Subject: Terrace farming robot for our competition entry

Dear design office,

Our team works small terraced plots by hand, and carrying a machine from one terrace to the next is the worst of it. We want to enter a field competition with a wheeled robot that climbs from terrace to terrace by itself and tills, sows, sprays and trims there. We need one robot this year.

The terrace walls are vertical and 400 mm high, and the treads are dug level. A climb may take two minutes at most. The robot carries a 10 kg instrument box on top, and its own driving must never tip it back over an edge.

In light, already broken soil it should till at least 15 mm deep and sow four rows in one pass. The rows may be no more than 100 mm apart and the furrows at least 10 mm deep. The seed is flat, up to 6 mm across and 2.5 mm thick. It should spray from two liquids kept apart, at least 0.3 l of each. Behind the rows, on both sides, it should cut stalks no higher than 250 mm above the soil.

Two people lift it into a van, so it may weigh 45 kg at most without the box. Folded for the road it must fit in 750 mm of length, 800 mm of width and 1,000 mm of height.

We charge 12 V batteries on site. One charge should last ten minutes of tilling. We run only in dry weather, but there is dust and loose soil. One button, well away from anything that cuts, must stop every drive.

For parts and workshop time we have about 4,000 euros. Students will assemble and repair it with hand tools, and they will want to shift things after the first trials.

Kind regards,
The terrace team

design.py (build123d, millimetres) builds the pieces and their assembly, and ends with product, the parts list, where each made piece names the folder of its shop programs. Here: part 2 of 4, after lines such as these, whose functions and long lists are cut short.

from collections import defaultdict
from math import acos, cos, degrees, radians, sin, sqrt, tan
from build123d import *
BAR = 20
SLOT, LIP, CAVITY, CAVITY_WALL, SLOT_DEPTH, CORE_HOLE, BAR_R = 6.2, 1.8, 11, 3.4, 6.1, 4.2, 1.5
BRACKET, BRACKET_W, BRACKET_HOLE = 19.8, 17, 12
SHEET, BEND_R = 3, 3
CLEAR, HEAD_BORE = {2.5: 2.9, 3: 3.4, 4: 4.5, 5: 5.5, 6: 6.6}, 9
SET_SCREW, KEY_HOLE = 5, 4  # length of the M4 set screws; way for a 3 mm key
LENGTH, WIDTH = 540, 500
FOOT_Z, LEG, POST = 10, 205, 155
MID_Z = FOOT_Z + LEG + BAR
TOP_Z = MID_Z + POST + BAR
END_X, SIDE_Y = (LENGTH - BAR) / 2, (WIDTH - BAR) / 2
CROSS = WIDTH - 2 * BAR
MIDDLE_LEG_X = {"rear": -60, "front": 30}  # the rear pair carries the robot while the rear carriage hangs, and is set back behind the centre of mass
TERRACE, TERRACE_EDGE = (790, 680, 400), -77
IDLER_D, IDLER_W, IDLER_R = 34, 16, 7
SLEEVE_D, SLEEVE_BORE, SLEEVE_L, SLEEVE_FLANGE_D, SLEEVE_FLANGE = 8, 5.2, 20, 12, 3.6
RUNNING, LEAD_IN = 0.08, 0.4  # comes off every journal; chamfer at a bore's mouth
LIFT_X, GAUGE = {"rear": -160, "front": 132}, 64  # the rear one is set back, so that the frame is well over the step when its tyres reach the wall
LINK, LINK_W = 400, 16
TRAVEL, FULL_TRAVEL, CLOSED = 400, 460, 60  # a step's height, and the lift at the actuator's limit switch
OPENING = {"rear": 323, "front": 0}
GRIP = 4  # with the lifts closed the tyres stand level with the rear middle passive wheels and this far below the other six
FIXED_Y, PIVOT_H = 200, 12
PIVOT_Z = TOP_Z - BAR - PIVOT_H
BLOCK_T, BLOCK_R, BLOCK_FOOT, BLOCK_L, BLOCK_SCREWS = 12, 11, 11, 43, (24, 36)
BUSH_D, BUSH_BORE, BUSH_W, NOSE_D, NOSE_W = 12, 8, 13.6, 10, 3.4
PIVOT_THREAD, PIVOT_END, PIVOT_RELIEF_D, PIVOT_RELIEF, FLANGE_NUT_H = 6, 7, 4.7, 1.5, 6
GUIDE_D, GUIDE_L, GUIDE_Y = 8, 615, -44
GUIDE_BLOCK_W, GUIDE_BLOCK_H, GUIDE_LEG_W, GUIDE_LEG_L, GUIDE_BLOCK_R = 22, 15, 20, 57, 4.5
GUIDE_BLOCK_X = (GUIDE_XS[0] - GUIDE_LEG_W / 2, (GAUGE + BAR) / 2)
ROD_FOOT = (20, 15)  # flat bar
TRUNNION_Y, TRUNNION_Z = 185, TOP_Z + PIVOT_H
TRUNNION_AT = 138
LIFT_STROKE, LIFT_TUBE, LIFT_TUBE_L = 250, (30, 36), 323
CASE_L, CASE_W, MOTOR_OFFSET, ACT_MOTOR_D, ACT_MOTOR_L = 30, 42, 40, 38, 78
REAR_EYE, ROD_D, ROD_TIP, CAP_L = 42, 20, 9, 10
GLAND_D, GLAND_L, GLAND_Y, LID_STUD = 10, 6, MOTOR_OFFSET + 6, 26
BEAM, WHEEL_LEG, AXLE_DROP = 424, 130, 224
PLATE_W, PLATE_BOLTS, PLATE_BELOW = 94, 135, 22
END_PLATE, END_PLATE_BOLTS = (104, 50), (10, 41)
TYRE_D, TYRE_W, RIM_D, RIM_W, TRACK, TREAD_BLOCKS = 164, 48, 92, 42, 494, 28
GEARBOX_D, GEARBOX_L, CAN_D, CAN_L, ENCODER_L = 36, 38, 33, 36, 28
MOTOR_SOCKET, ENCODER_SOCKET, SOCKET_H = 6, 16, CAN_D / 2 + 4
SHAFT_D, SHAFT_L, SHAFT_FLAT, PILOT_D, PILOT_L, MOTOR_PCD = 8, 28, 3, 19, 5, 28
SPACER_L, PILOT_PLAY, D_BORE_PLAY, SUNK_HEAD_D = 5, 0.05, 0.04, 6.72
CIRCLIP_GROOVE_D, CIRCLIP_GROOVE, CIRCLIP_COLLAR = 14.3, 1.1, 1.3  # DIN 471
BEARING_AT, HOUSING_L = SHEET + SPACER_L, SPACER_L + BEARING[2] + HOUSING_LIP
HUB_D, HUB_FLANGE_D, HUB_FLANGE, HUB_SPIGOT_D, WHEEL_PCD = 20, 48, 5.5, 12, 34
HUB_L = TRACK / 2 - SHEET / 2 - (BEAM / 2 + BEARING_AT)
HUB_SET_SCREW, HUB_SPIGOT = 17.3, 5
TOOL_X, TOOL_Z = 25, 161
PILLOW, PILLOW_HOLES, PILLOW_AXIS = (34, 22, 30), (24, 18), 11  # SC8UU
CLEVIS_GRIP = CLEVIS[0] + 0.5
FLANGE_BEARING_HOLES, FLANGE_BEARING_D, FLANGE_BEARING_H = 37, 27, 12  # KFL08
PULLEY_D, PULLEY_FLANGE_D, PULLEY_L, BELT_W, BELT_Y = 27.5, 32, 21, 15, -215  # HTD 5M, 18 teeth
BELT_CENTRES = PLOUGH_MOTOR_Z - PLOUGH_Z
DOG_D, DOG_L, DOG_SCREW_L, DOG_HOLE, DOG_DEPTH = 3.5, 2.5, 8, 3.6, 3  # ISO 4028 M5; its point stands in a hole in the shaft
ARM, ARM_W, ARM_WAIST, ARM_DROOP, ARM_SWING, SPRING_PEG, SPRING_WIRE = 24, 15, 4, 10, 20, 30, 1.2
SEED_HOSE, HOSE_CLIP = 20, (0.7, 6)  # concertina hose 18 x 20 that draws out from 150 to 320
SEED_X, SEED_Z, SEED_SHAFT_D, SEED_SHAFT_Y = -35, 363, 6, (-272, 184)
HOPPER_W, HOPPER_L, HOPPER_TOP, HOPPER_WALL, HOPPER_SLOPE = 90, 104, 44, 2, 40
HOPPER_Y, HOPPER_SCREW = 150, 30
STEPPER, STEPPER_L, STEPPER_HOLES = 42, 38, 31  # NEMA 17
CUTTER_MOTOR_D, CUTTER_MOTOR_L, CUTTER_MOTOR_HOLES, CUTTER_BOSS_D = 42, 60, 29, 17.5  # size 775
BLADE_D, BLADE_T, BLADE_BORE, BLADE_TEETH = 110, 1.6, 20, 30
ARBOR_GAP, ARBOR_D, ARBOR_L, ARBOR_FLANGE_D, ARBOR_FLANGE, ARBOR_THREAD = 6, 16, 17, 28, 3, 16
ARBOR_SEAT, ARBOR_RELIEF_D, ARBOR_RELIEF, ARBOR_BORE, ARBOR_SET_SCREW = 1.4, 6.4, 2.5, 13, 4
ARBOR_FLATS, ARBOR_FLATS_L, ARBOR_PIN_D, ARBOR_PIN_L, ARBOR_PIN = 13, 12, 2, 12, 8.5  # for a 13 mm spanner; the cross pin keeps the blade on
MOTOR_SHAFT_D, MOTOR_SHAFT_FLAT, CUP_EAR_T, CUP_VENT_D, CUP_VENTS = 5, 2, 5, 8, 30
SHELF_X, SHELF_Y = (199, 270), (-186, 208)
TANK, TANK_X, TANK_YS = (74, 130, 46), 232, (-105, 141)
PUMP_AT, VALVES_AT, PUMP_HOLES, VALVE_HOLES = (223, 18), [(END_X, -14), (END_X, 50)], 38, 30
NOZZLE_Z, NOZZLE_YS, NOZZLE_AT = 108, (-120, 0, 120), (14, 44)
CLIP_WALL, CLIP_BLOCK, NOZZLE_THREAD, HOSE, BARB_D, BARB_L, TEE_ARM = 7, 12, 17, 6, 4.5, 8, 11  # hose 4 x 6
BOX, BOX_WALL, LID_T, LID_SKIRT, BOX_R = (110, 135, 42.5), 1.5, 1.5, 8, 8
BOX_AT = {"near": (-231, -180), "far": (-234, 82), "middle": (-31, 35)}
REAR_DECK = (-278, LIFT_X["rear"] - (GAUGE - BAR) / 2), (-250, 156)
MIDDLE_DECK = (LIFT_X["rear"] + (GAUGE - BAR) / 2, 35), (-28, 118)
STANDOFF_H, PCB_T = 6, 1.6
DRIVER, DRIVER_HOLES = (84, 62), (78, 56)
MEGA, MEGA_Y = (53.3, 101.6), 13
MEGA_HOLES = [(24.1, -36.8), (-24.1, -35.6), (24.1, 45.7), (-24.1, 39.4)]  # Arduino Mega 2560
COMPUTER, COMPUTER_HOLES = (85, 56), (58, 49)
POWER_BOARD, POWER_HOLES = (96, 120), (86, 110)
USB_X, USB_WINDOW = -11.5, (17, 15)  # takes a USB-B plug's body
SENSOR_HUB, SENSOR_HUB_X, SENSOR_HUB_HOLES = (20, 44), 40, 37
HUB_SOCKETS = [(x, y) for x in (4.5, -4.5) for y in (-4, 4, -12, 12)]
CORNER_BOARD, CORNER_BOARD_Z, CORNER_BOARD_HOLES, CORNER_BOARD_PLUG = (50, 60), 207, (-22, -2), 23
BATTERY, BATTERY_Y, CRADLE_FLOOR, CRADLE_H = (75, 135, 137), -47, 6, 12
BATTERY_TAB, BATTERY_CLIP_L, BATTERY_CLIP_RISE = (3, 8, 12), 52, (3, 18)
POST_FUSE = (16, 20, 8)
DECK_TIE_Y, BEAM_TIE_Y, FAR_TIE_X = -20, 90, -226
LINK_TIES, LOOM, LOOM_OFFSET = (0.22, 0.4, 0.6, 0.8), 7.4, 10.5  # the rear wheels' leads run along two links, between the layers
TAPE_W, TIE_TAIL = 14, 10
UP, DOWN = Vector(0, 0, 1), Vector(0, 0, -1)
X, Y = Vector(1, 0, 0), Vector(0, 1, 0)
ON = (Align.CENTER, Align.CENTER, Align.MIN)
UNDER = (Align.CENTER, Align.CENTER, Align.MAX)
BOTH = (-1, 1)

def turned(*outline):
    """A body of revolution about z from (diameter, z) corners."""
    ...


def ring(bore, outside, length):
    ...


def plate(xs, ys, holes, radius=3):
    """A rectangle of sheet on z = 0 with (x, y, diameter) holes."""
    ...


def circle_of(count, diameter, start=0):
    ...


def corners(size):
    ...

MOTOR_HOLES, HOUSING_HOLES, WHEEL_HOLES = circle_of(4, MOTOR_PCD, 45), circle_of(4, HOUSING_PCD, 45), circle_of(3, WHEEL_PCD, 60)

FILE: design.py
def make_cutter_arbor():
    """z runs away from the motor: sleeve, flange, the blade's 20 mm seat, M8 thread."""
    back, seat, tip = ARBOR_L - ARBOR_FLANGE, ARBOR_L + ARBOR_SEAT, ARBOR_L + ARBOR_THREAD
    with BuildPart() as arbor:
        add(turned((MOTOR_SHAFT_D, 0), (ARBOR_D, 0), (ARBOR_D, back), (ARBOR_FLANGE_D, back), (ARBOR_FLANGE_D, ARBOR_L), (BLADE_BORE - RUNNING, ARBOR_L),
                   (BLADE_BORE - RUNNING, seat), (ARBOR_RELIEF_D, seat), (ARBOR_RELIEF_D, seat + ARBOR_RELIEF), (8, seat + ARBOR_RELIEF), (8, tip - 0.8),
                   (ARBOR_RELIEF_D, tip), (0, tip), (0, ARBOR_BORE + 2), (MOTOR_SHAFT_D - 0.2, ARBOR_BORE + 0.6), (MOTOR_SHAFT_D - 0.2, ARBOR_BORE), (MOTOR_SHAFT_D, ARBOR_BORE)))
        with Locations(Plane((0, 0, ARBOR_SET_SCREW), z_dir=X)):
            Cylinder(2, ARBOR_D, align=ON, mode=Mode.SUBTRACT)
        with GridLocations(0, ARBOR_FLATS + ARBOR_D, 1, 2):
            Box(ARBOR_D, ARBOR_D, ARBOR_FLATS_L, align=ON, mode=Mode.SUBTRACT)
        with Locations(Plane((0, 0, ARBOR_PIN), z_dir=Y)):
            Hole(ARBOR_PIN_D / 2)
    return arbor.part


def make_blade_washer():
    return ring(8.4, ARBOR_FLANGE_D, SHEET)


# ---------------------------------------------------------------- carriers for sprayer, sensors and electrics

SHELF_SCREWS = [(END_X, y) for y in (-178, 18)]
PUMP_SCREWS = [*[(PUMP_AT[0] + s * PUMP_HOLES / 2, PUMP_AT[1]) for s in BOTH], *[(x, y + s * VALVE_HOLES / 2) for x, y in VALVES_AT for s in BOTH]]
REAR_DECK_SCREWS = [(x, y) for x in (-END_X, LIFT_X["rear"] - GAUGE / 2) for y in (-100, 0)]
MIDDLE_DECK_SCREWS = [(LIFT_X["rear"] + GAUGE / 2, -10), (LIFT_X["rear"] + GAUGE / 2, 110), (TOOL_X, 110)]
DRIVER_YS = (-32, 32)


def make_tank_shelf():
    return plate(SHELF_X, SHELF_Y, [(*at, CLEAR[5]) for at in SHELF_SCREWS] + [(*at, 3) for at in PUMP_SCREWS])


def deck(size, screws, posts):
    """Tapped for the boards' standoffs, and notched round the rear guide block, a cable tie and the left hopper's mouth."""
    with BuildPart() as sheet:
        add(plate(*size, [(*at, CLEAR[5]) for at in screws] + [(*at, 3) for at in posts]))
        with Locations((sum(GUIDE_BLOCK_X) / 2 + LIFT_X["rear"], GUIDE_Y)):
            Box(GUIDE_BLOCK_X[1] - GUIDE_BLOCK_X[0] + 4, GUIDE_BLOCK_W + 4, 3 * SHEET, mode=Mode.SUBTRACT)
        with Locations((-LENGTH / 2, DECK_TIE_Y)):
            Box(2 * BAR + 8, 6, 3 * SHEET, mode=Mode.SUBTRACT)
        with Locations((SEED_X, HOPPER_Y)):
            Box(HOPPER_W, HOPPER_L - 2 * HOPPER_WALL, 3 * SHEET, mode=Mode.SUBTRACT)
    return sheet.part


def make_rear_deck():
    posts = [(BOX_AT[box][0] + x, BOX_AT[box][1] + shift + y) for box in ("near", "far") for shift in DRIVER_YS for x, y in corners(DRIVER_HOLES)]
    return deck(REAR_DECK, REAR_DECK_SCREWS, posts)


def make_middle_deck():
    return deck(MIDDLE_DECK, MIDDLE_DECK_SCREWS, [(BOX_AT["middle"][0] + x, BOX_AT["middle"][1] + y) for x, y in corners(POWER_HOLES)])


CRADLE_SCREWS = corners((GAUGE, 90))


def make_battery_cradle():
    with BuildPart() as cradle:
        Box(BATTERY[0] + 5, BATTERY[1] + 4, CRADLE_H, align=ON)
        fillet(cradle.edges().filter_by(Axis.Z), 4)
        with BuildSketch(Plane.XY.offset(CRADLE_FLOOR)):
            RectangleRounded(BATTERY[0] + 0.6, BATTERY[1] + 0.6, 3)
        extrude(amount=CRADLE_H, mode=Mode.SUBTRACT)
        with Locations((0, -BATTERY[1] / 2)):
            Box(LIFT_TUBE[0] + 6, 30, 3 * CRADLE_H, mode=Mode.SUBTRACT)
        with Locations(*[(x, y, CRADLE_FLOOR) for x, y in CRADLE_SCREWS]):
            CounterBoreHole(CLEAR[5] / 2, 5.1, CRADLE_FLOOR - SHEET)
    return cradle.part


def make_nozzle_clip():
    """The foot lies on x = 0 with the screw at the origin; the nozzle stands in the block below it."""
    out, drop = NOZZLE_AT
    with BuildPart() as clip:
        with BuildSketch(Plane.XZ):
            Polygon((0, 7), (0, -drop), (out + 7, -drop), (out + 7, CLIP_BLOCK - drop), (CLIP_WALL, CLIP_BLOCK - drop), (CLIP_WALL, 7), align=None)
        extrude(amount=7, both=True)
        with Locations((out, 0)):
            Hole(CLEAR[6] / 2)
        with Locations(Plane.YZ):
            Hole(CLEAR[5] / 2)
    return clip.part


def sensor_bracket(section):
    """A foot on z = 0 with the screw at the origin, and beside it a seat of that (y, z) section."""
    with BuildPart() as bracket:
        Box(14, 16, SHEET, align=ON)
        Hole(CLEAR[5] / 2)
        with BuildSketch(Plane.YZ.offset(7)):
            Polygon(*section, align=None)
        extrude(amount=20)
    return bracket.part


def make_sensor_bracket():
    return sensor_bracket([(-8, 0), (8, 0), (8, 12), (5, 12), (5, SHEET), (-8, SHEET)])


def make_sensor_wedge():
    return sensor_bracket([(-8, 0), (8, 0), (8, 2), (-2, 12), (-8, 12)])


STOP_PLATE_REACH = 32


def make_stop_plate():
    return plate((-20, 20), (-STOP_PLATE_REACH - 18, 10), [(0, -STOP_PLATE_REACH, 16.2), *[(s * 11, 0, CLEAR[5]) for s in BOTH]])


def bare_board(size, holes, bore):
    with BuildPart() as board:
        Box(*size, PCB_T, align=ON)
        with Locations(*holes):
            Hole(bore / 2)
    return board.part


def make_power_board():
    return bare_board(POWER_BOARD, corners(POWER_HOLES), 3.2)


def make_corner_board():
    return bare_board(CORNER_BOARD, [(0, y) for y in CORNER_BOARD_HOLES], 5.3)


# ---------------------------------------------------------------- standard parts

FLATS = {2.5: 5, 3: 5.5, 4: 7, 5: 8, 6: 10, 8: 13}
NUT_H = {2.5: 2, 3: 2.4, 4: 3.2, 5: 4.7, 6: 3, 8: 6.8}  # the M6 is a thin nut


def hexagon(flats, height, z=0):
    with BuildPart() as prism:
        with BuildSketch(Plane.XY.offset(z)):
            RegularPolygon(flats / 2, 6, major_radius=False)
        extrude(amount=height)
    return prism.part


def make_button_screw(d, length):
    with BuildPart() as screw:
        add(turned((0, -length), (d, -length), (d, 0), (1.9 * d, 0), (1.72 * d, 0.22 * d), (0.76 * d, 0.55 * d), (0, 0.55 * d)))
        add(hexagon(0.6 * d, d, 0.15 * d), mode=Mode.SUBTRACT)
    return screw.part


def make_cap_screw(d, length):
    head = {2.5: 4.5}.get(d, 1.5 * d + 1)
    with BuildPart() as screw:
        add(turned((0, -length), (d, -length), (d, 0), (head, 0), (head, d), (0, d)))
        add(hexagon(0.8 * d, d, 0.45 * d), mode=Mode.SUBTRACT)
    return screw.part


def make_sunk_screw(d, length):
    with BuildPart() as screw:
        add(turned((0, -length), (d, -length), (d, (d - SUNK_HEAD_D) / 2), (SUNK_HEAD_D, 0), (0, 0)))
        add(hexagon(2, d, -1.2), mode=Mode.SUBTRACT)
    return screw.part


def make_tapping_screw(d, length):
    with BuildPart() as screw:
        add(turned((0, -length), (0.6, -length), (d, 0.8 * d - length), (d, 0), (5.5, 0), (5.5, 1.4), (3.6, 2.4), (0, 2.4)))
        with Locations((0, 0, 2.4)), PolarLocations(0, 2, angular_range=180):
            Box(3, 0.7, 3, mode=Mode.SUBTRACT)
    return screw.part


def make_hex_bolt(d, length, head):
    with BuildPart() as bolt:
        Cylinder(d / 2, length, align=UNDER)
        add(hexagon(FLATS[d], head))
    return bolt.part


def make_set_screw(d, length):
    with BuildPart() as screw:
        Cylinder(d / 2, length, align=UNDER)
        add(hexagon(d / 2, d, -d / 2), mode=Mode.SUBTRACT)
    return screw.part


def make_nut(d, collar=0):
    with BuildPart() as nut:
        add(hexagon(FLATS[d], NUT_H[d]))
        Cylinder(0.45 * FLATS[d], NUT_H[d] + collar, align=ON)
        Hole(d / 2)
    return nut.part


def make_flange_nut():
    with BuildPart() as nut:
        add(turned((0, 0), (14, 0), (14, 1.1), (9.6, 2.2), (0, 2.2)))
        add(hexagon(FLATS[6], FLANGE_NUT_H))
        Hole(PIVOT_THREAD / 2)
    return nut.part


def make_slot_nut():
    """Slot 6 nut; z = 0 is the profile's face, x runs along the slot."""
    half = [(2.9, -0.6), (2.9, -LIP), (5, -LIP), (5, -3.3), (3.2, -5.1)]
    with BuildPart() as nut:
        with BuildSketch(Plane.YZ):
            Polygon(*[(-y, z) for y, z in half], *half[::-1], align=None)
        extrude(amount=5, both=True)
        Hole(2.5)
    return nut.part


def make_corner_bracket():
    with BuildPart() as bracket:
        with BuildSketch(Plane.XZ):
            Polygon((0, 0), (BRACKET, 0), (BRACKET, SHEET + 1), (SHEET + 1, BRACKET), (0, BRACKET), align=None)
        extrude(amount=BRACKET_W / 2, both=True)
        with Locations((SHEET, 0, SHEET)):
            Box(BRACKET, BRACKET_W - 4, BRACKET, align=(Align.MIN, Align.CENTER, Align.MIN), mode=Mode.SUBTRACT)
        with Locations((BRACKET_HOLE, 0, 0), Plane((0, 0, BRACKET_HOLE), z_dir=X)):
            Hole(CLEAR[5] / 2)
    return bracket.part


def make_standoff(d, stud):
    with BuildPart() as standoff:
        add(hexagon(FLATS[d], STANDOFF_H))
        Cylinder(d / 2, stud, align=UNDER)
        with Locations((0, 0, STANDOFF_H)):
            Hole(d / 2, STANDOFF_H - 1)
    return standoff.part


def make_pillow_block():
    """SC8UU: the rod runs along z, the tapped face looks to -y."""
    with BuildPart() as block:
        Box(*PILLOW)
        chamfer(block.edges().filter_by(Axis.Z).group_by(Axis.Y)[-1], 4)
        Hole(GUIDE_D / 2 + 0.02)
        with Locations(Plane.XZ.offset(PILLOW_AXIS)), Locations(*corners(PILLOW_HOLES)):
            Hole(2, 8)
    return block.part


def make_flange_bearing():
    with BuildPart() as housing:
        with BuildSketch():
            half = [(5.8, 12.1), (FLANGE_BEARING_HOLES / 2 + 2.4, 4.9), (FLANGE_BEARING_HOLES / 2 + 2.4, -4.9), (5.8, -12.1)]
            Polygon(*half[::-1], *[(-x, y) for x, y in half], align=None)
            SlotCenterToCenter(FLANGE_BEARING_HOLES, 11)
        extrude(amount=4)
        Cylinder(FLANGE_BEARING_D / 2, 7.5, align=ON)
        Hole(7.05)
        with GridLocations(FLANGE_BEARING_HOLES, 0, 2, 1):
            Hole(CLEAR[4] / 2)
    return housing.part


def make_bearing_insert():
    with BuildPart() as insert:
        add(turned((SHAFT_D + 0.04, 0.5), (14, 0.5), (14, 7.6), (16, 7.6), (16, FLANGE_BEARING_H), (SHAFT_D + 0.04, FLANGE_BEARING_H)))
        with Locations(Plane((0, 0, FLANGE_BEARING_H - 2.2), z_dir=X)):
            Cylinder(1.5, 10, align=ON, mode=Mode.SUBTRACT)
    return insert.part


def make_pulley(bore):
    # teeth of pulleys and belt are left plain
    half = [(PULLEY_D, BELT_W / 2 + 1), (PULLEY_FLANGE_D, BELT_W / 2 + 1), (PULLEY_FLANGE_D, PULLEY_L / 2), (bore + 0.04, PULLEY_L / 2)]
    with BuildPart() as pulley:
        add(turned(*[(d, -z) for d, z in half[::-1]], *half))
        with Locations(Plane.YZ):
            Cylinder(2.5, PULLEY_D, align=ON, mode=Mode.SUBTRACT)
    return pulley.part


def make_belt():
    with BuildPart() as belt:
        with BuildSketch():
            SlotCenterToCenter(BELT_CENTRES, PULLEY_D + 3.4)
            SlotCenterToCenter(BELT_CENTRES, PULLEY_D, mode=Mode.SUBTRACT)
        extrude(amount=BELT_W / 2, both=True)
    return belt.part


def make_dog_screw():
    with BuildPart() as screw:
        add(make_set_screw(5, DOG_SCREW_L - DOG_L))
        with Locations((0, 0, -DOG_SCREW_L)):
            Cylinder(DOG_D / 2, DOG_L, align=ON)
    return screw.part


def make_clevis_pin():
    groove = -CLEVIS_GRIP - 0.75
    return turned((0, groove - 2), (5.4, groove - 2), (6, groove - 1.5), (6, groove), (5, groove), (5, -CLEVIS_GRIP), (6, -CLEVIS_GRIP), (6, 0), (10, 0), (10, 2), (0, 2))


def make_e_clip():
    with BuildPart() as clip:
        add(ring(5, 11, 0.7))
        Box(6, 4.1, 2, align=(Align.MIN, Align.CENTER, Align.CENTER), mode=Mode.SUBTRACT)
    return clip.part


def make_circlip():
    with BuildPart() as clip:
        with BuildSketch():
            Circle(CIRCLIP_GROOVE_D / 2 + 2.2)
            with Locations((9, 0)):
                RectangleRounded(3.6, 8, 1)
                Rectangle(6, 1, mode=Mode.SUBTRACT)
                with GridLocations(0, 4.4, 1, 2):
                    Circle(0.85, mode=Mode.SUBTRACT)
            Circle(CIRCLIP_GROOVE_D / 2, mode=Mode.SUBTRACT)
        extrude(amount=1)
    return clip.part


def make_hose_clip():
    thick, wide = HOSE_CLIP
    with BuildPart() as clip:
        Cylinder(SEED_HOSE / 2 + thick, wide)
        with Locations((SEED_HOSE / 2 + thick, 0)):
            Box(6, 5, wide)
        Hole(SEED_HOSE / 2)
    return clip.part


def make_coupling():
    with BuildPart() as coupling:
        add(turned((5.04, -12), (16, -12), (16, 12), (SEED_SHAFT_D + 0.04, 12), (SEED_SHAFT_D + 0.04, 0), (5.04, 0)))
        with Locations(*[Plane((0, 0, s * 7), z_dir=X) for s in BOTH]):
            Cylinder(2, 10, align=ON, mode=Mode.SUBTRACT)
    return coupling.part


def make_roller_spring():
    """One leg lies on the roller's peg (+x), the other on the fixed peg (+y); both are drawn 0.2 into them."""
    coil, tip = (SLEEVE_D + SPRING_WIRE) / 2 + 0.3, (SLEEVE_D + SPRING_WIRE) / 2 - 0.3
    with BuildPart() as spring:
        with Locations((0, 0, -3.6)):
            add(ring(2 * coil - SPRING_WIRE - 0.1, 2 * coil + SPRING_WIRE + 0.1, 7.2))
        for start, end in (((0, coil, 2.9), (ARM + 5, tip, 2.9)), ((coil, 0, -2.9), (tip, SPRING_PEG + 5, -2.9))):
            leg = Vector(end) - Vector(start)
            with Locations(Plane(start, z_dir=leg)):
                Cylinder(SPRING_WIRE / 2, leg.length, align=ON)
    return spring.part


def band_outline(thickness):
    """Round a profile, with room for wires on +x."""
    half = BAR / 2
    with BuildSketch() as band:
        for grow, mode in ((thickness, Mode.ADD), (0, Mode.SUBTRACT)):
            Polygon((-half - grow, -half - grow), (half + grow, -half - grow), (half + 7 + grow, -7 - grow), (half + 7 + grow, 7 + grow),
                    (half + grow, half + grow), (-half - grow, half + grow), align=None, mode=mode)
    return band.sketch


def make_cable_tie():
    with BuildPart() as tie:
        extrude(band_outline(1), amount=1.8, both=True)
        with Locations((BAR / 2 + 9, 0)):
            Box(4, 5, 3.6)
            Box(1, TIE_TAIL, 3, align=(Align.MIN, Align.MIN, Align.CENTER), rotation=(0, 0, -30))
    return tie.part


def make_tape_band():
    with BuildPart() as tape:
        extrude(band_outline(0.4), amount=TAPE_W / 2, both=True)
    return tape.part


def make_link_tie():
    """Round a link (along z) and the leads that lie beside its upper edge."""
    loom = -(BUSH_W + NOSE_W + LOOM) / 2
    with BuildPart() as tie:
        with BuildSketch():
            inside = Polygon((SHEET / 2, -LINK_W / 2), (SHEET / 2, LINK_W / 2), (loom + LOOM, LOOM_OFFSET + LOOM / 2), (loom, LOOM_OFFSET + LOOM / 2),
                             (loom, LOOM_OFFSET - LOOM / 2), (-SHEET / 2, -LINK_W / 2), align=None)
            offset(amount=1)
            add(inside, mode=Mode.SUBTRACT)
        extrude(amount=1.25, both=True)
    return tie.part


# ---------------------------------------------------------------- bought drives

def seam(diameter, z):
    return turned((diameter - 1, z), (diameter + 1, z), (diameter + 1, z + 0.8), (diameter - 1, z + 0.8))


def tube_section(tube):
    with BuildSketch() as section:
        Rectangle(*tube)
        chamfer(section.vertices(), tube[0] / 4)
        with GridLocations(tube[0], tube[1] / 3, 2, 2):
            Rectangle(1.2, 1.2, mode=Mode.SUBTRACT)
    return section.sketch


def make_actuator_case(tube, length, eye, stud=0):
    """Gear case with its lid, cable gland and rear clevis, motor, outer tube and lead screw."""
    with BuildPart() as case:
        with BuildSketch() as face:
            with Locations((0, MOTOR_OFFSET / 2)):
                Rectangle(CASE_W, CASE_W + MOTOR_OFFSET)
            chamfer(face.vertices(), 9)
            fillet(face.vertices(), 4)
        extrude(amount=-CASE_L)
        chamfer(case.edges().group_by(Axis.Z)[0], 1.5)
        with BuildSketch(Plane.XY.offset(-7)):
            Rectangle(200, 200)
            offset(face.sketch, -0.6, mode=Mode.SUBTRACT)
        extrude(amount=0.8, mode=Mode.SUBTRACT)
        with Locations((0, MOTOR_OFFSET)):
            add(turned((0, 0), (ACT_MOTOR_D, 0), (ACT_MOTOR_D, ACT_MOTOR_L - 2), (ACT_MOTOR_D - 4, ACT_MOTOR_L), (12, ACT_MOTOR_L), (11, ACT_MOTOR_L + 2), (0, ACT_MOTOR_L + 2)))
            add(seam(ACT_MOTOR_D, ACT_MOTOR_L - 9), mode=Mode.SUBTRACT)
        with Locations(Plane((-CASE_W / 2, GLAND_Y, -CASE_L / 2), z_dir=-X)):
            Cone(GLAND_D / 2 + 1, GLAND_D / 2, GLAND_L, align=ON)
        if stud:
            with Locations((-13, MOTOR_OFFSET / 2 + 32, -CASE_L)):
                Cylinder(1.5, stud, align=UNDER)
        with Locations((0, MOTOR_OFFSET, -CASE_L)):
            Hole(9, 2)
        with Locations(*[(x, y + MOTOR_OFFSET / 2, -CASE_L) for x, y in [*corners((26, 64)), (-15, 0), (15, 0)]]):
            Cylinder(2.5, 1.6, align=UNDER)
        with BuildSketch(Plane.YZ):
            with Locations((0, -CASE_L)):
                Trapezoid(16, REAR_EYE - CASE_L + 8, 100, align=(Align.CENTER, Align.MAX))
            with Locations((0, -REAR_EYE)):
                Circle(eye / 2, mode=Mode.SUBTRACT)
        extrude(amount=ROD_D / 2, both=True)
        with Locations((0, 0, -CASE_L - 3)):
            Box(8, 30, 30, align=UNDER, mode=Mode.SUBTRACT)
        extrude(tube_section(tube), amount=length - CAP_L)
        with Locations((0, 0, 8)):
            add(ring(9, ROD_D + 0.2, length), mode=Mode.SUBTRACT)
    return case.part


def make_actuator_cap(tube):
    with BuildPart() as cap:
        extrude(tube_section(tube), amount=-CAP_L)
        chamfer(cap.edges().group_by(Axis.Z)[-1], 1)
        Hole(ROD_D / 2 + 0.05)
    return cap.part


def make_actuator_rod(tube_length, eye):
    back = tube_length - 4
    with BuildPart() as rod:
        add(turned((9.2, -back), (ROD_D, -back), (ROD_D, ROD_TIP - 1), (ROD_D - 2, ROD_TIP), (0, ROD_TIP), (0, -15), (9.2, -15)))
        with Locations(Plane.YZ):
            Hole(eye / 2)
    return rod.part


def flatted_shaft(diameter, inside, length, flat, flat_from):
    with BuildPart() as output:
        add(turned((0, -inside), (diameter, -inside), (diameter, length - 0.4), (diameter - 0.8, length), (0, length)))
        with Locations((flat, 0, flat_from)):
            Box(diameter, diameter, length, align=(Align.MIN, Align.CENTER, Align.MIN), mode=Mode.SUBTRACT)
    return output.part


def make_gearbox():
    bore = SHAFT_D + 0.06
    with BuildPart() as gearbox:
        add(turned((0, -GEARBOX_L), (GEARBOX_D, -GEARBOX_L), (GEARBOX_D, -0.5), (GEARBOX_D - 1, 0), (PILOT_D, 0), (PILOT_D, PILOT_L), (bore, PILOT_L), (bore, -14.1), (0, -14.1)))
        with Locations(*MOTOR_HOLES):
            Hole(1.5, 10)
        for z in (-11, 5 - GEARBOX_L):
            add(seam(GEARBOX_D, z), mode=Mode.SUBTRACT)
    return gearbox.part


def make_motor_can():
    return turned((0, -CAN_L), (CAN_D, -CAN_L), (CAN_D, -4), (GEARBOX_D, -4), (GEARBOX_D, 0), (0, 0))


def make_encoder_cap():
    with BuildPart() as cap:
        Cylinder(CAN_D / 2 + 1, ENCODER_L, align=UNDER)
        fillet(cap.edges().sort_by(Axis.Z)[0], 3)
        for z, size in ((MOTOR_SOCKET, (10.2, 8, 5.2)), (ENCODER_SOCKET, (10, 8, 4.5))):  # XT30, 15 A, for the motor; JST PH, 4 way, for the encoder
            with Locations((0, SOCKET_H, -z)):
                Box(*size, align=(Align.CENTER, Align.MAX, Align.CENTER))
    return cap.part


def make_cutter_motor():
    with BuildPart() as motor:
        add(turned((0, -CUTTER_MOTOR_L - 4), (15, -CUTTER_MOTOR_L - 4), (16, -CUTTER_MOTOR_L), (CUTTER_MOTOR_D - 2, -CUTTER_MOTOR_L), (CUTTER_MOTOR_D, 1 - CUTTER_MOTOR_L),
                   (CUTTER_MOTOR_D, 0), (CUTTER_BOSS_D, 0), (CUTTER_BOSS_D, 4), (5.06, 4), (5.06, -50.1), (0, -50.1)))
        with GridLocations(0, CUTTER_MOTOR_HOLES, 1, 2):
            Hole(2, 7)
        with Locations((0, 0, -44)), PolarLocations(CUTTER_MOTOR_D / 2, 4, 15):
            Box(8, 11, 4, mode=Mode.SUBTRACT)
        with Locations((0, 0, -CUTTER_MOTOR_L)), GridLocations(0, 30, 1, 2):
            Box(5, 1, 7, align=UNDER)
    return motor.part


def make_cutter_motor_shaft():
    with BuildPart() as output:
        add(flatted_shaft(MOTOR_SHAFT_D, 50, 18, MOTOR_SHAFT_FLAT, 7))
        with Locations(Plane((0, 0, ARBOR_GAP + ARBOR_PIN), z_dir=Y)):
            Hole(ARBOR_PIN_D / 2)
    return output.part


def make_stepper():
    with BuildPart() as motor:
        Box(STEPPER, STEPPER, STEPPER_L, align=UNDER)
        chamfer(motor.edges().filter_by(Axis.Z), 4)
        Cylinder(11, 2, align=ON)
        Hole(2.53, 30.1)
        with Locations(*corners((STEPPER_HOLES, STEPPER_HOLES))):
            Hole(1.5, 4.5)
    return motor.part


def make_blade():
    tips, roots = circle_of(BLADE_TEETH, BLADE_D), circle_of(BLADE_TEETH, BLADE_D - 8, 1)
    with BuildPart() as blade:
        with BuildSketch():
            Polygon(*[point for pair in zip(tips, roots) for point in pair], align=None)
            Circle(BLADE_BORE / 2, mode=Mode.SUBTRACT)
        extrude(amount=BLADE_T)
    return blade.part


# ---------------------------------------------------------------- bought wheels

BEAD = [(RIM_D / 2 - 4, RIM_W / 2 - 4), (RIM_D / 2, RIM_W / 2 - 1.5)]
VALVE = Plane((RIM_D / 2 - 1, 0, 8), z_dir=(-2, 0, 1))


def make_rim():
    # two pressed halves, drawn as one
    half = [(2 * BEAD[0][0], BEAD[0][1]), (RIM_D, BEAD[1][1]), (RIM_D, RIM_W / 2), (RIM_D - 5, RIM_W / 2), (RIM_D - 11, RIM_W / 2 - 3.5),
            (RIM_D - 15, 5), (RIM_D - 22, SHEET / 2), (HUB_SPIGOT_D, SHEET / 2)]
    with BuildPart() as rim:
        add(turned(*[(d, -z) for d, z in half[::-1]], *half))
        with Locations(*WHEEL_HOLES):
            Hole(CLEAR[5] / 2)
        with Locations(VALVE):
            Cylinder(3.2, 20, align=ON, mode=Mode.SUBTRACT)
    return rim.part


def tread_block(seat, outline):
    with BuildPart() as block:
        with BuildSketch(seat):
            Polygon(*outline, align=None)
        extrude(amount=6, dir=-seat.z_dir)
    return block.part


def make_tyre():
    """Carcass, three staggered rows of blocks with zigzag grooves between them, moulding whiskers and valve."""
    radius, stagger = TYRE_D / 2, 180 / TREAD_BLOCKS
    shoulder = (radius - 9, 20.5)
    crown_block = tread_block(Plane.YZ.offset(sqrt(radius ** 2 - 8 ** 2)), [(-8, -3), (0, -8), (8, -3), (8, 3), (0, 8), (-8, 3)])
    shoulder_block = tread_block(Plane((radius - 2.7, 0, 13), x_dir=Y, z_dir=(1, 0, 0.3)), [(-7.2, -2), (0, -7), (7.2, -2), (7.2, 7), (-7.2, 7)])
    with BuildPart() as lug:
        add(shoulder_block)
        with Locations(Plane((radius - 8, 0, 16), z_dir=(0.3, 0, 1))):
            Cylinder(0.6, 15, align=ON)
    with BuildPart() as tyre:
        with BuildSketch(Plane.XZ):
            with BuildLine():
                Polyline(*[(r, -z) for r, z in BEAD[::-1]], *BEAD)
                for s in BOTH:
                    ThreePointArc((BEAD[1][0], s * BEAD[1][1]), (60, s * TYRE_W / 2), (shoulder[0], s * shoulder[1]))
                ThreePointArc(shoulder, (radius - 3, 0), (shoulder[0], -shoulder[1]))
            make_face()
        revolve(axis=Axis.Z)
        with Locations(VALVE):
            Cylinder(3, 22, align=ON)
        with PolarLocations(0, TREAD_BLOCKS):
            add(crown_block)
        with PolarLocations(0, TREAD_BLOCKS, stagger), Locations(Rot(), Rot(X=180)):
            add(lug.part)
    return tyre.part


# ---------------------------------------------------------------- bought boxes, electrics and plumbing

PORT_D, PORT_YS, PORT_Z = 8, (8, 20, 32, 44), 18  # drilled for the wires
USB_Z = BOX_WALL + STANDOFF_H + PCB_T + 5.5

def make_box(holes, usb=False):
    # boxes and lids are bought plain and drilled by hand at assembly
    with BuildPart() as box:
        with BuildSketch():
            RectangleRounded(*BOX[:2], BOX_R)
        extrude(amount=BOX[2])
        with BuildSketch(Plane.XY.offset(BOX[2]), Plane.XY.offset(BOX[2] - 11)):
            RectangleRounded(BOX[0] + 1.4, BOX[1] + 1.4, BOX_R + 0.7)
        extrude(amount=-3)
        with BuildSketch(Plane.XY.offset(BOX_WALL)):
            RectangleRounded(BOX[0] - 2 * BOX_WALL, BOX[1] - 2 * BOX_WALL, BOX_R - BOX_WALL)
        extrude(amount=BOX[2], mode=Mode.SUBTRACT)
        with Locations(Plane.YZ), Locations(*[(s * y, PORT_Z) for s in BOTH for y in PORT_YS]):
            Hole(PORT_D / 2)
        with Locations(*holes):
            Hole(CLEAR[3] / 2)
        if usb:
            with Locations((USB_X, -BOX[1] / 2, USB_Z)):
                Box(USB_WINDOW[0], 4 * BOX_WALL, USB_WINDOW[1], mode=Mode.SUBTRACT)
    return box.part


def make_lid(holes=()):
    """z = 0 lies on the box's rim; the skirt's bead snaps under it."""
    with BuildPart() as lid:
        with BuildSketch(Plane.XY.offset(LID_T)):
            RectangleRounded(BOX[0] + 4, BOX[1] + 4, BOX_R + 2)
        extrude(amount=-LID_SKIRT)
        fillet(lid.edges().group_by(Axis.Z)[-1], 1.2)
        for grow, depth in ((0.8, 3.05), (0.2, LID_SKIRT)):
            with BuildSketch():
                RectangleRounded(BOX[0] + 2 * grow, BOX[1] + 2 * grow, BOX_R + grow)
            extrude(amount=-depth, mode=Mode.SUBTRACT)
        for at in holes:
            with Locations(at):
                Hole(CLEAR[3] / 2 - 0.1)
    return lid.part


def module(size, holes, bore, parts):
    """A bought board with its larger parts as (x, y, length, width, height)."""
    with BuildPart() as board:
        add(bare_board(size, holes, bore))
        for x, y, *block in parts:
            with Locations((x, y, PCB_T)):
                Box(*block, align=ON)
    return board.part


TERMINAL_H, HEADER_H = 10, 8.5
COMPUTER_POSTS = [(x + 10, y) for x, y in corners(COMPUTER_HOLES)]


def make_motor_driver():
    return module(DRIVER, corners(DRIVER_HOLES), 3.2, [(-28, 0, 9, 36, TERMINAL_H), (28, 0, 6, 16, HEADER_H), (-12, 0, 10, 10, 12),
                                                       *[(x, s * 17, 1.5, 20, 11) for x in range(-6, 19, 4) for s in BOTH]])


def make_controller():
    return module(MEGA, MEGA_HOLES, 3.2, [(0, 0, 14, 14, 1.2), (0, 47, 41, 5, HEADER_H), (USB_X, -49, 12, 16, 11), (19, -46.5, 9, 13, 11),
                                          *[(s * 24, 2, 2.5, 68, HEADER_H) for s in BOTH]])


def make_computer():
    return module(COMPUTER, COMPUTER_POSTS, 2.7, [(10, -24.5, 51, 5, HEADER_H), (12, 2, 15, 15, 7), *[(-34, y, 19, 15, 14) for y in (-18, 0, 18)]])


def make_sensor_hub():
    return module(SENSOR_HUB, [(0, s * SENSOR_HUB_HOLES / 2) for s in BOTH], 3.2, [(x, y, 4, 6, 4.4) for x, y in HUB_SOCKETS])  # JST SH, 4 way


def make_power_bank():
    with BuildPart() as bank:
        Box(70, 138, 14, align=ON)
        fillet(bank.edges().filter_by(Axis.Y), 5)
    return bank.part


def make_navigation_unit():
    with BuildPart() as unit:
        Box(40, 44, SHEET, align=ON)
        for y, size in ((-14, (38, 14, 24)), (14, (38, 14, 42))):
            with Locations((0, y, SHEET)):
                Box(*size, align=ON)
        fillet(unit.edges().filter_by(Axis.Z), 3)
        Hole(CLEAR[5] / 2)
    return unit.part


BATTERY_POSTS = [(-BATTERY[0] / 2 + 9, s * (BATTERY[1] / 2 - 14)) for s in BOTH]


def make_battery():
    width, length, height = BATTERY
    with BuildPart() as battery:
        with BuildSketch():
            RectangleRounded(width, length, 3)
        extrude(amount=height - 22)
        with BuildSketch(Plane.XY.offset(height - 22)):
            RectangleRounded(width + 2, length + 2, 4)
        extrude(amount=22)
        with Locations((-width / 2, 0, height)):
            Box(38, 2 * length, 22, mode=Mode.SUBTRACT)
        with Locations(*[(x, y, height - 11) for x, y in BATTERY_POSTS]):
            Box(11, 12, 10, align=ON)
        with Locations((10, 0, height)):
            Box(22, length - 16, 1.5, align=ON)
        with Locations(*[(0, 0, height - drop) for drop in (27, 32)]):
            Box(width + 1.2, length - 10, 1.5)
        minus, plus = BATTERY_POSTS
        with Locations((*minus, height - 1)):
            Box(*BATTERY_TAB, align=ON)
        with Locations((*plus, height - 1)):
            Hole(2.5, 9)
    return battery.part


def make_main_fuse():
    with BuildPart() as fuse:
        Box(*POST_FUSE, align=ON)
        fillet(fuse.edges().filter_by(Axis.Z), 2)
        Cylinder(2.5, 7, align=UNDER)
        with Locations((0, 0, POST_FUSE[2])):
            Box(*BATTERY_TAB, align=ON)
    return fuse.part


def make_battery_clip():
    """A crocodile clip in its boot, along z; the jaws bite a tab at the origin."""
    with BuildPart() as clip:
        add(turned((0, -5), (8, -5), (10, 8), (14, 22), (14, 32), (7, BATTERY_CLIP_L - 8), (6.5, BATTERY_CLIP_L), (0, BATTERY_CLIP_L)))
        Box(BATTERY_TAB[0] - 0.04, 20, 16, mode=Mode.SUBTRACT)
    return clip.part


def make_battery_plug():
    with BuildPart() as plug:
        Box(24, 16, 8.5)
        chamfer(plug.edges().filter_by(Axis.X).group_by(Axis.Y)[0], 2.5)
    return plug.part


def make_stop_button():
    return turned((0, -32), (15, -32), (15, -14), (16, -14), (16, 0), (22, 0), (22, 5), (14, 5), (14, 14), (40, 14), (40, 20), (30, 25), (0, 25))


def make_range_sensor():
    with BuildPart() as sensor:
        Box(18, 10, PCB_T, align=ON)
        Box(4.4, 2.4, PCB_T + 1, align=ON)
        with Locations((6.5, 0)):
            Box(4, 8, PCB_T + 3, align=ON)
    return sensor.part


def make_webcam():
    """The clip lies on x = 0 with its screw at the origin."""
    with BuildPart() as camera:
        with BuildSketch(Plane.XZ):
            Polygon((0, 10), (0, -12), (14, -38), (30, -30), (SHEET, -7), (SHEET, 10), align=None)
        extrude(amount=14, both=True)
        with BuildSketch(Plane((18, 0, -36), x_dir=Y, z_dir=(1, 0, -0.35))):
            SlotOverall(70, 28)
        extrude(amount=22)
        with Locations(Plane((18, -14, -36), x_dir=Y, z_dir=(1, 0, -0.35)).offset(22)):
            Hole(6, 2)
        with Locations(Plane.YZ):
            Hole(CLEAR[5] / 2)
    return camera.part


def make_tank():
    # one hole takes the hose, the other is the vent; the lid, which comes off for filling, is drawn in one with the tub
    with BuildPart() as tank:
        Box(*TANK, align=ON)
        fillet(tank.edges().filter_by(Axis.Z), 10)
        with BuildSketch(Plane.XY.offset(TANK[2])):
            RectangleRounded(TANK[0] + 3, TANK[1] + 3, 11.5)
        extrude(amount=-7)
        with BuildSketch(Plane.XY.offset(BOX_WALL)):
            RectangleRounded(TANK[0] - 2 * BOX_WALL, TANK[1] - 2 * BOX_WALL, 8.5)
        extrude(amount=TANK[2] - 2 * BOX_WALL, mode=Mode.SUBTRACT)
        with Locations((0, 0, TANK[2])), GridLocations(0, TANK[1] - 30, 1, 2):
            Hole(3.5, 3)
    return tank.part


def make_tank_strap():
    half, high = TANK[0] / 2 + 1.5, TANK[2]
    with BuildPart() as strap:
        Box(2 * half + 1, 18, high + 0.5, align=ON)
        Box(2 * half, 18, high, align=ON, mode=Mode.SUBTRACT)
    return strap.part


def make_pump():
    with BuildPart() as pump:
        Box(PUMP_HOLES + 8, 14, SHEET, align=ON)
        with Locations(Plane((0, -42, 16.5), z_dir=Y)):
            add(turned((0, 0), (28, 0), (28, 54), (32, 54), (32, 82), (0, 82)))
        with Locations((0, 30, 28)), GridLocations(14, 0, 2, 1):
            Cylinder(BARB_D / 2, 12, align=ON)
        with GridLocations(PUMP_HOLES, 0, 2, 1):
            Hole(CLEAR[3] / 2)
    return pump.part


def make_valve():
    with BuildPart() as valve:
        Box(14, VALVE_HOLES + 8, SHEET, align=ON)
        Box(20, 20, 28, align=ON)
        with GridLocations(0, 11, 1, 2):
            Cylinder(BARB_D / 2, 36, align=ON)
        with GridLocations(0, VALVE_HOLES, 1, 2):
            Hole(CLEAR[3] / 2)
    return valve.part


def make_nozzle():
    """Barb up; z = 0 is the shoulder under the clip."""
    with BuildPart() as nozzle:
        add(turned((0, -26), (6, -26), (9, -22), (9, 0), (6, 0), (6, NOZZLE_THREAD), (BARB_D, NOZZLE_THREAD), (BARB_D, NOZZLE_THREAD + BARB_L), (0, NOZZLE_THREAD + BARB_L)))
        add(hexagon(10, 6, -18))
        with Locations((0, 0, NOZZLE_THREAD + BARB_L)):
            CounterBoreHole(0.3, 1.4, 48)
    return nozzle.part


def make_hose_tee():
    """The run lies along y, the branch toward +x."""
    with BuildPart() as tee:
        for d, mode in ((BARB_D, Mode.ADD), (2.8, Mode.SUBTRACT)):
            Box(d + 1, d + 1, d + 1, mode=mode)
            with Locations(*[Plane((0, 0, 0), z_dir=arm) for arm in (-Y, Y, X)]):
                Cylinder(d / 2, TEE_ARM, align=ON, mode=mode)
    return tee.part


def make_terrace():
    with BuildPart() as step:
        Box(*TERRACE, align=(Align.MIN, Align.CENTER, Align.MAX))
    return step.part


def make_breakout():
    with BuildPart() as connector:
        Box(60, 16, 6, align=ON)
        Box(56, 9, 16, align=ON)
    return connector.part


# ---------------------------------------------------------------- putting it together

# Every screw that has no lock nut is set with thread locker; pivots and trunnions are greased.
STAND = Pos(0, 0, TERRACE[2])
places, bodies = defaultdict(list), {"terrace": [], "frame": []}
joins, joints, loops, couples, drives, stops, springs, cables, bars = ([] for _ in range(9))


def at(origin, z=UP, x=None):
    return Location(Plane(origin, x_dir=x, z_dir=z))


def point(place, *local):
    return (place * Pos(*local)).position


def way(place, direction=UP):
    return point(place, *direction) - place.position


def listed(vector):
    return [round(v, 4) for v in vector]


def world(spot):
    return listed(point(STAND, *spot))


class Group:
    """Pieces that are put together in one place, in order."""

    def __init__(self, name, body="frame"):
        self.name, self.body, self.steps, self.aside = name, body, [], []

    def copy(self, piece, place, body=None):
        places[piece].append(place)
        name = f"{piece}-{len(places[piece])}"
        bodies.setdefault(body or self.body, []).append(name)
        return name

    def step(self, names, come, travel=40):
        """come: the side that the copies come from, or a list of moves from their place outward."""
        move = {"path": [listed(v) for v in come]} if isinstance(come, list) else {"from": listed(come), "travel": travel}
        self.steps.append({"put": names, **move} if self.steps else {"put": names})

    def put(self, piece, place, come=None, travel=40, body=None):
        name = self.copy(piece, place, body)
        self.step([name], way(place) if come is None else come, travel)
        return name

    def put_all(self, piece, where, body=None, travel=40):
        """Copies that each come along their own z; those from one side share a step."""
        names, sides = [self.copy(piece, place, body) for place in where], defaultdict(list)
        for name, place in zip(names, where):
            sides[tuple(listed(way(place)))].append(name)
        for come, some in sides.items():
            self.step(some, come, travel)
        return names

    def unit(self, parts, come, travel=40):
        names = [self.copy(*part) for part in parts]
        self.step(names, come, travel)
        return names

    def take(self, group, come, travel=40):
        self.aside += [*group.aside, {"group": group.name, "steps": group.steps}]
        self.step(["@" + group.name], come, travel)

    def slot_screws(self, faces, screw="Screw M5x8", grip=SHEET, singly=False):
        """A screw at each place on a profile's face, and its nut in that profile."""
        for face in faces:
            next(bar for bar in bars if bar.holds(point(face, 0, 0, -3))).load(face)
        for some in [[face] for face in faces] if singly else [faces]:
            self.put_all(screw, [face * Pos(0, 0, grip) for face in some], travel=grip + 22)

    def bolts(self, heads, screw, grip):
        """A screw with its head at each place, and a lock nut behind the grip."""
        self.put_all(screw, heads, travel=grip + 15)
        self.put_all("Lock nut M5", [head * at((0, 0, -grip), DOWN, X) for head in heads], travel=9)

    def brackets(self, where):
        """Corner brackets, screwed on by their upright legs; gives the places of the screws in their feet."""
        for place in where:
            self.put("Corner bracket", place, way(place, X))
        self.slot_screws([place * at((0, 0, BRACKET_HOLE), X) for place in where])
        return [place * Pos(BRACKET_HOLE, 0, 0) for place in where]


class Bar(Group):
    """A profile with the nuts that slide into it from its end."""

    def __init__(self, piece, length, place, body="frame"):
        super().__init__(f"{piece.lower()} {len(places[piece]) + 1}", body)
        self.place, self.length, self.nuts = place, length, []
        self.profile = self.put(piece, place)
        self.step(self.nuts, way(place), length + 10)
        bars.append(self)

    def holds(self, spot):
        x, y, z = point(self.place.inverse(), *spot)
        return max(abs(x), abs(y)) < BAR / 2 and 0 < z < self.length

    def load(self, face):
        self.nuts.append(self.copy("Slot nut", at(face.position, way(face), way(self.place))))


def joint(name, kind, on, place, moves=None, **more):
    joints.append({"name": name, "type": kind, "on": on, "moves": moves or name, "at": world(place.position), "axis": listed(way(place)), **more})


def build_frame(robot):
    def rectangle(z):
        robot.take(Bar("Side rail", LENGTH, at((-LENGTH / 2, -SIDE_Y, z), X, Y)), UP)
        for s in BOTH:
            robot.take(Bar("Cross rail", CROSS, at((s * END_X, -CROSS / 2, z), Y, X)), UP)
        robot.take(Bar("Side rail", LENGTH, at((-LENGTH / 2, SIDE_Y, z), X, Y)), UP)

    rectangle(MID_Z - BAR / 2)
    feet = []
    for x in (-END_X, *MIDDLE_LEG_X.values(), END_X):
        axle_z = IDLER_D / 2 + (0 if x == MIDDLE_LEG_X["rear"] else GRIP)
        for t in BOTH:
            leg = Bar("Leg", LEG, Pos(x, t * SIDE_Y, FOOT_Z))
            sides = (X, -X) if abs(x) < END_X else (X * (-x / END_X), Y * -t)
            feet += leg.brackets([at(Vector(x, t * SIDE_Y, MID_Z - BAR) + side * BAR / 2, DOWN, side) for side in sides])
            axle, name = at((x, t * WIDTH / 2, axle_z), Y * t), f"passive wheel {len(places['Passive wheel']) + 1}"
            leg.put("Axle sleeve", axle)
            leg.put("Passive wheel", axle * Pos(0, 0, SLEEVE_FLANGE + 0.2), body=name)
            leg.slot_screws([axle], "Screw M5x25", SLEEVE_L)
            joint(name, "hinge", "frame", at(point(axle, 0, 0, SLEEVE_FLANGE + IDLER_W / 2), Y))
            robot.take(leg, DOWN)
    robot.slot_screws(feet)
    feet, heads = [], []
    for x, y in corners((2 * END_X, 2 * SIDE_Y)):
        post, sides = Bar("Post", POST, Pos(x, y, MID_Z)), (X * (-x / END_X), Y * (-y / SIDE_Y))
        feet += post.brackets([at(Vector(x, y, MID_Z) + side * BAR / 2, UP, side) for side in sides])
        heads += post.brackets([at(Vector(x, y, TOP_Z - BAR) + side * BAR / 2, DOWN, side) for side in sides])
        robot.take(post, UP)
    robot.slot_screws(feet, singly=True)
    rectangle(TOP_Z - BAR / 2)
    robot.slot_screws(heads, singly=True)
    ends = []
    for x, side in [*[(middle + t * GAUGE / 2, t) for middle in LIFT_X.values() for t in BOTH], (TOOL_X, 1)]:
        rail = Bar("Cross rail", CROSS, at((x, -CROSS / 2, TOP_Z - BAR / 2), Y, X))
        ends += rail.brackets([at((x + side * BAR / 2, t * CROSS / 2, TOP_Z - BAR / 2), Y * -t, X * side) for t in BOTH])
        robot.take(rail, UP)
    robot.slot_screws(ends, singly=True)


def fit_gearmotor(group, face, output, journal):
    """The gearmotor behind its plate, and before it a cartridge whose bearing keeps all but the torque off the gearbox."""
    box, _, _, out = group.unit([("Gearbox", face), ("Motor can", face * Pos(0, 0, -GEARBOX_L)), ("Encoder cap", face * Pos(0, 0, -GEARBOX_L - CAN_L)),
                                 ("Gearmotor shaft", face, output)], -way(face))
    drives.append({"joint": output, "by": [box, out], "rated": 5, "peak": 10, "speed": 258})
    group.put_all("Countersunk screw M3x10", [face * Pos(x, y, SHEET) for x, y in MOTOR_HOLES])
    # The bearing is pressed on by its inner ring, and its outer ring slides into the housing with retaining compound
    cartridge, rotor, seat = Group(output + " cartridge", group.body), Group(output + " journal", output), face * Pos(0, 0, BEARING_AT)
    spindle = rotor.put(journal, seat)
    if journal == "Wheel hub":
        rotor.put_all("Wheel bolt", [seat * at((x, y, HUB_L - HUB_FLANGE), DOWN) for x, y in WHEEL_HOLES])
    housing = cartridge.put("Bearing housing", face * Pos(0, 0, SHEET))
    cartridge.take(rotor, way(face))
    outer, inner = cartridge.unit([("Bearing outer ring", seat), ("Bearing inner ring", seat, output)], -way(face))
    cartridge.put("Circlip", seat * at((0, 0, 0), DOWN, X), body=output)
    joins.extend([[spindle, inner, "press"], [outer, housing, "glue"]])
    cartridge.put("Bearing spacer", face * Pos(0, 0, SHEET), -way(face))
    group.take(cartridge, way(face))
    group.put_all("Cap screw M4x12", [face * at((x, y, 0), DOWN) for x, y in HOUSING_HOLES], travel=15)


def build_wheel(carriage, face, end, name):
    """Plate, gearmotor, bearing and hub go on as one; the wheel follows."""
    drive, seat = Group(name + " drive", carriage.body), face * Pos(0, 0, BEARING_AT)
    drive.put(f"{end.title()} motor plate", face)
    fit_gearmotor(drive, face, name, "Wheel hub")
    drive.put("Set screw M4x5", seat * at((SHAFT_FLAT + SET_SCREW, 0, HUB_SET_SCREW), X), body=name)
    carriage.take(drive, DOWN, 60)
    carriage.slot_screws([face * Pos(s * GAUGE / 2, AXLE_DROP - PLATE_BOLTS, 0) for s in BOTH])
    middle = seat * Pos(0, 0, HUB_L + SHEET / 2)
    carriage.unit([("Rim", middle * Rot(Z=-120), name), ("Tyre", middle * Rot(Z=-120), name)], way(face), 60)
    carriage.put("Clamp disc", middle * Pos(0, 0, SHEET / 2), body=name)
    carriage.put_all("Lock nut M5", [middle * Pos(x, y, 1.5 * SHEET) for x, y in WHEEL_HOLES], name)
    joint(name, "hinge", carriage.body, at(seat.position, Y))


def build_carriage(end, base, top):
    carriage = Group(f"{end} carriage", f"{end} carriage")
    foot = base * Pos(0, GUIDE_Y, top - BAR - ROD_FOOT[1] / 2)
    carriage.put("Rod foot", foot)
    for s in BOTH:
        carriage.take(Bar("Beam", BEAM, base * at((s * GAUGE / 2, -BEAM / 2, top - BAR / 2), Y, X), carriage.body), UP)
    carriage.slot_screws([foot * at((s * GAUGE / 2, 0, ROD_FOOT[1] / 2), DOWN) for s in BOTH], "Cap screw M5x20", ROD_FOOT[1])
    fit_pivot_blocks(carriage, [base * at((s * GAUGE / 2, FIXED_Y, top), -X, -Y) for s in BOTH])
    heads = []
    for x, y in corners((GAUGE, BEAM - BAR)):
        leg, inward = Bar("Wheel leg", WHEEL_LEG, base * Pos(x, y, top - BAR - WHEEL_LEG), carriage.body), Y * (-y / abs(y))
        heads += leg.brackets([base * at(Vector(x, y, top - BAR) + inward * BAR / 2, DOWN, inward)])
        leg.put("Screw M5x12", base * Pos(x, y, top - BAR + LIP))  # its head slides into the beam's slot
        carriage.take(leg, way(base, -inward))
    carriage.slot_screws(heads)
    for t in BOTH:
        face = base * at((0, t * BEAM / 2, top), Y * t, X * -t)
        if end == "rear":
            carriage.put("End plate", face)
            carriage.put_all("Screw M5x12", [face * Pos(s * GAUGE / 2, -END_PLATE_BOLTS[0], SHEET) for s in BOTH])
            carriage.slot_screws([face * Pos(s * GAUGE / 2, -END_PLATE_BOLTS[1], 0) for s in BOTH])
        build_wheel(carriage, face * Pos(0, -AXLE_DROP, 0), end, f"{end} {'left' if face.position.Y > 0 else 'right'} wheel")
    return carriage


def block_screws(blocks):
    return [block * at((x, 0, 0), Y) for block in blocks for x in BLOCK_SCREWS]


def fit_pivot_blocks(group, blocks):
    for block in blocks:
        group.put("Pivot block", block, way(block, Y))
    group.slot_screws(block_screws(blocks), "Screw M5x16", BLOCK_FOOT)


def scissor_pivots(opening):
    rise = (CLOSED + opening) / 2
    span = sqrt(LINK ** 2 - rise ** 2)
    steps = {"top fixed": (0, 0), "top roller": (1, 0), "upper centre": (0.5, 0.5), "fixed knee": (0, 1),
             "free knee": (1, 1), "lower centre": (0.5, 1.5), "bottom fixed": (0, 2), "bottom roller": (1, 2)}
    return {name: Vector(0, FIXED_Y - across * span, PIVOT_Z - down * rise) for name, (across, down) in steps.items()}


TRUNNION = Vector(0, TRUNNION_Y, TRUNNION_Z)
LIFT_BASE = {"rear": Pos(LIFT_X["rear"], 0, 0), "front": Pos(LIFT_X["front"], 0, 0) * Rot(Z=180)}
# Each pair of links: its two ends, its layer (-1 inside the bushes, 1 outside), and the pivots whose pins go with it
LINKS = {"upper inner": ("top fixed", "free knee", -1, ("top fixed", "upper centre")),
         "lower inner": ("fixed knee", "bottom roller", -1, ("lower centre", "bottom roller")),
         "upper outer": ("top roller", "fixed knee", 1, ("top roller", "fixed knee")),
         "lower outer": ("free knee", "bottom fixed", 1, ("free knee", "bottom fixed"))}
LOOM_LINKS = ("upper inner", "lower outer")


def beam_top(end):
    return scissor_pivots(OPENING[end])["bottom fixed"].Z - PIVOT_H


def actuator_reach(opening):
    return (scissor_pivots(opening)["lower centre"] - TRUNNION).length


def stroke(end, opening):
    return round(actuator_reach(opening) - actuator_reach(OPENING[end]), 4)


def actuator_place(end):
    along = (scissor_pivots(OPENING[end])["lower centre"] - TRUNNION).normalized()
    return LIFT_BASE[end] * at(TRUNNION - along * TRUNNION_AT, along, X)
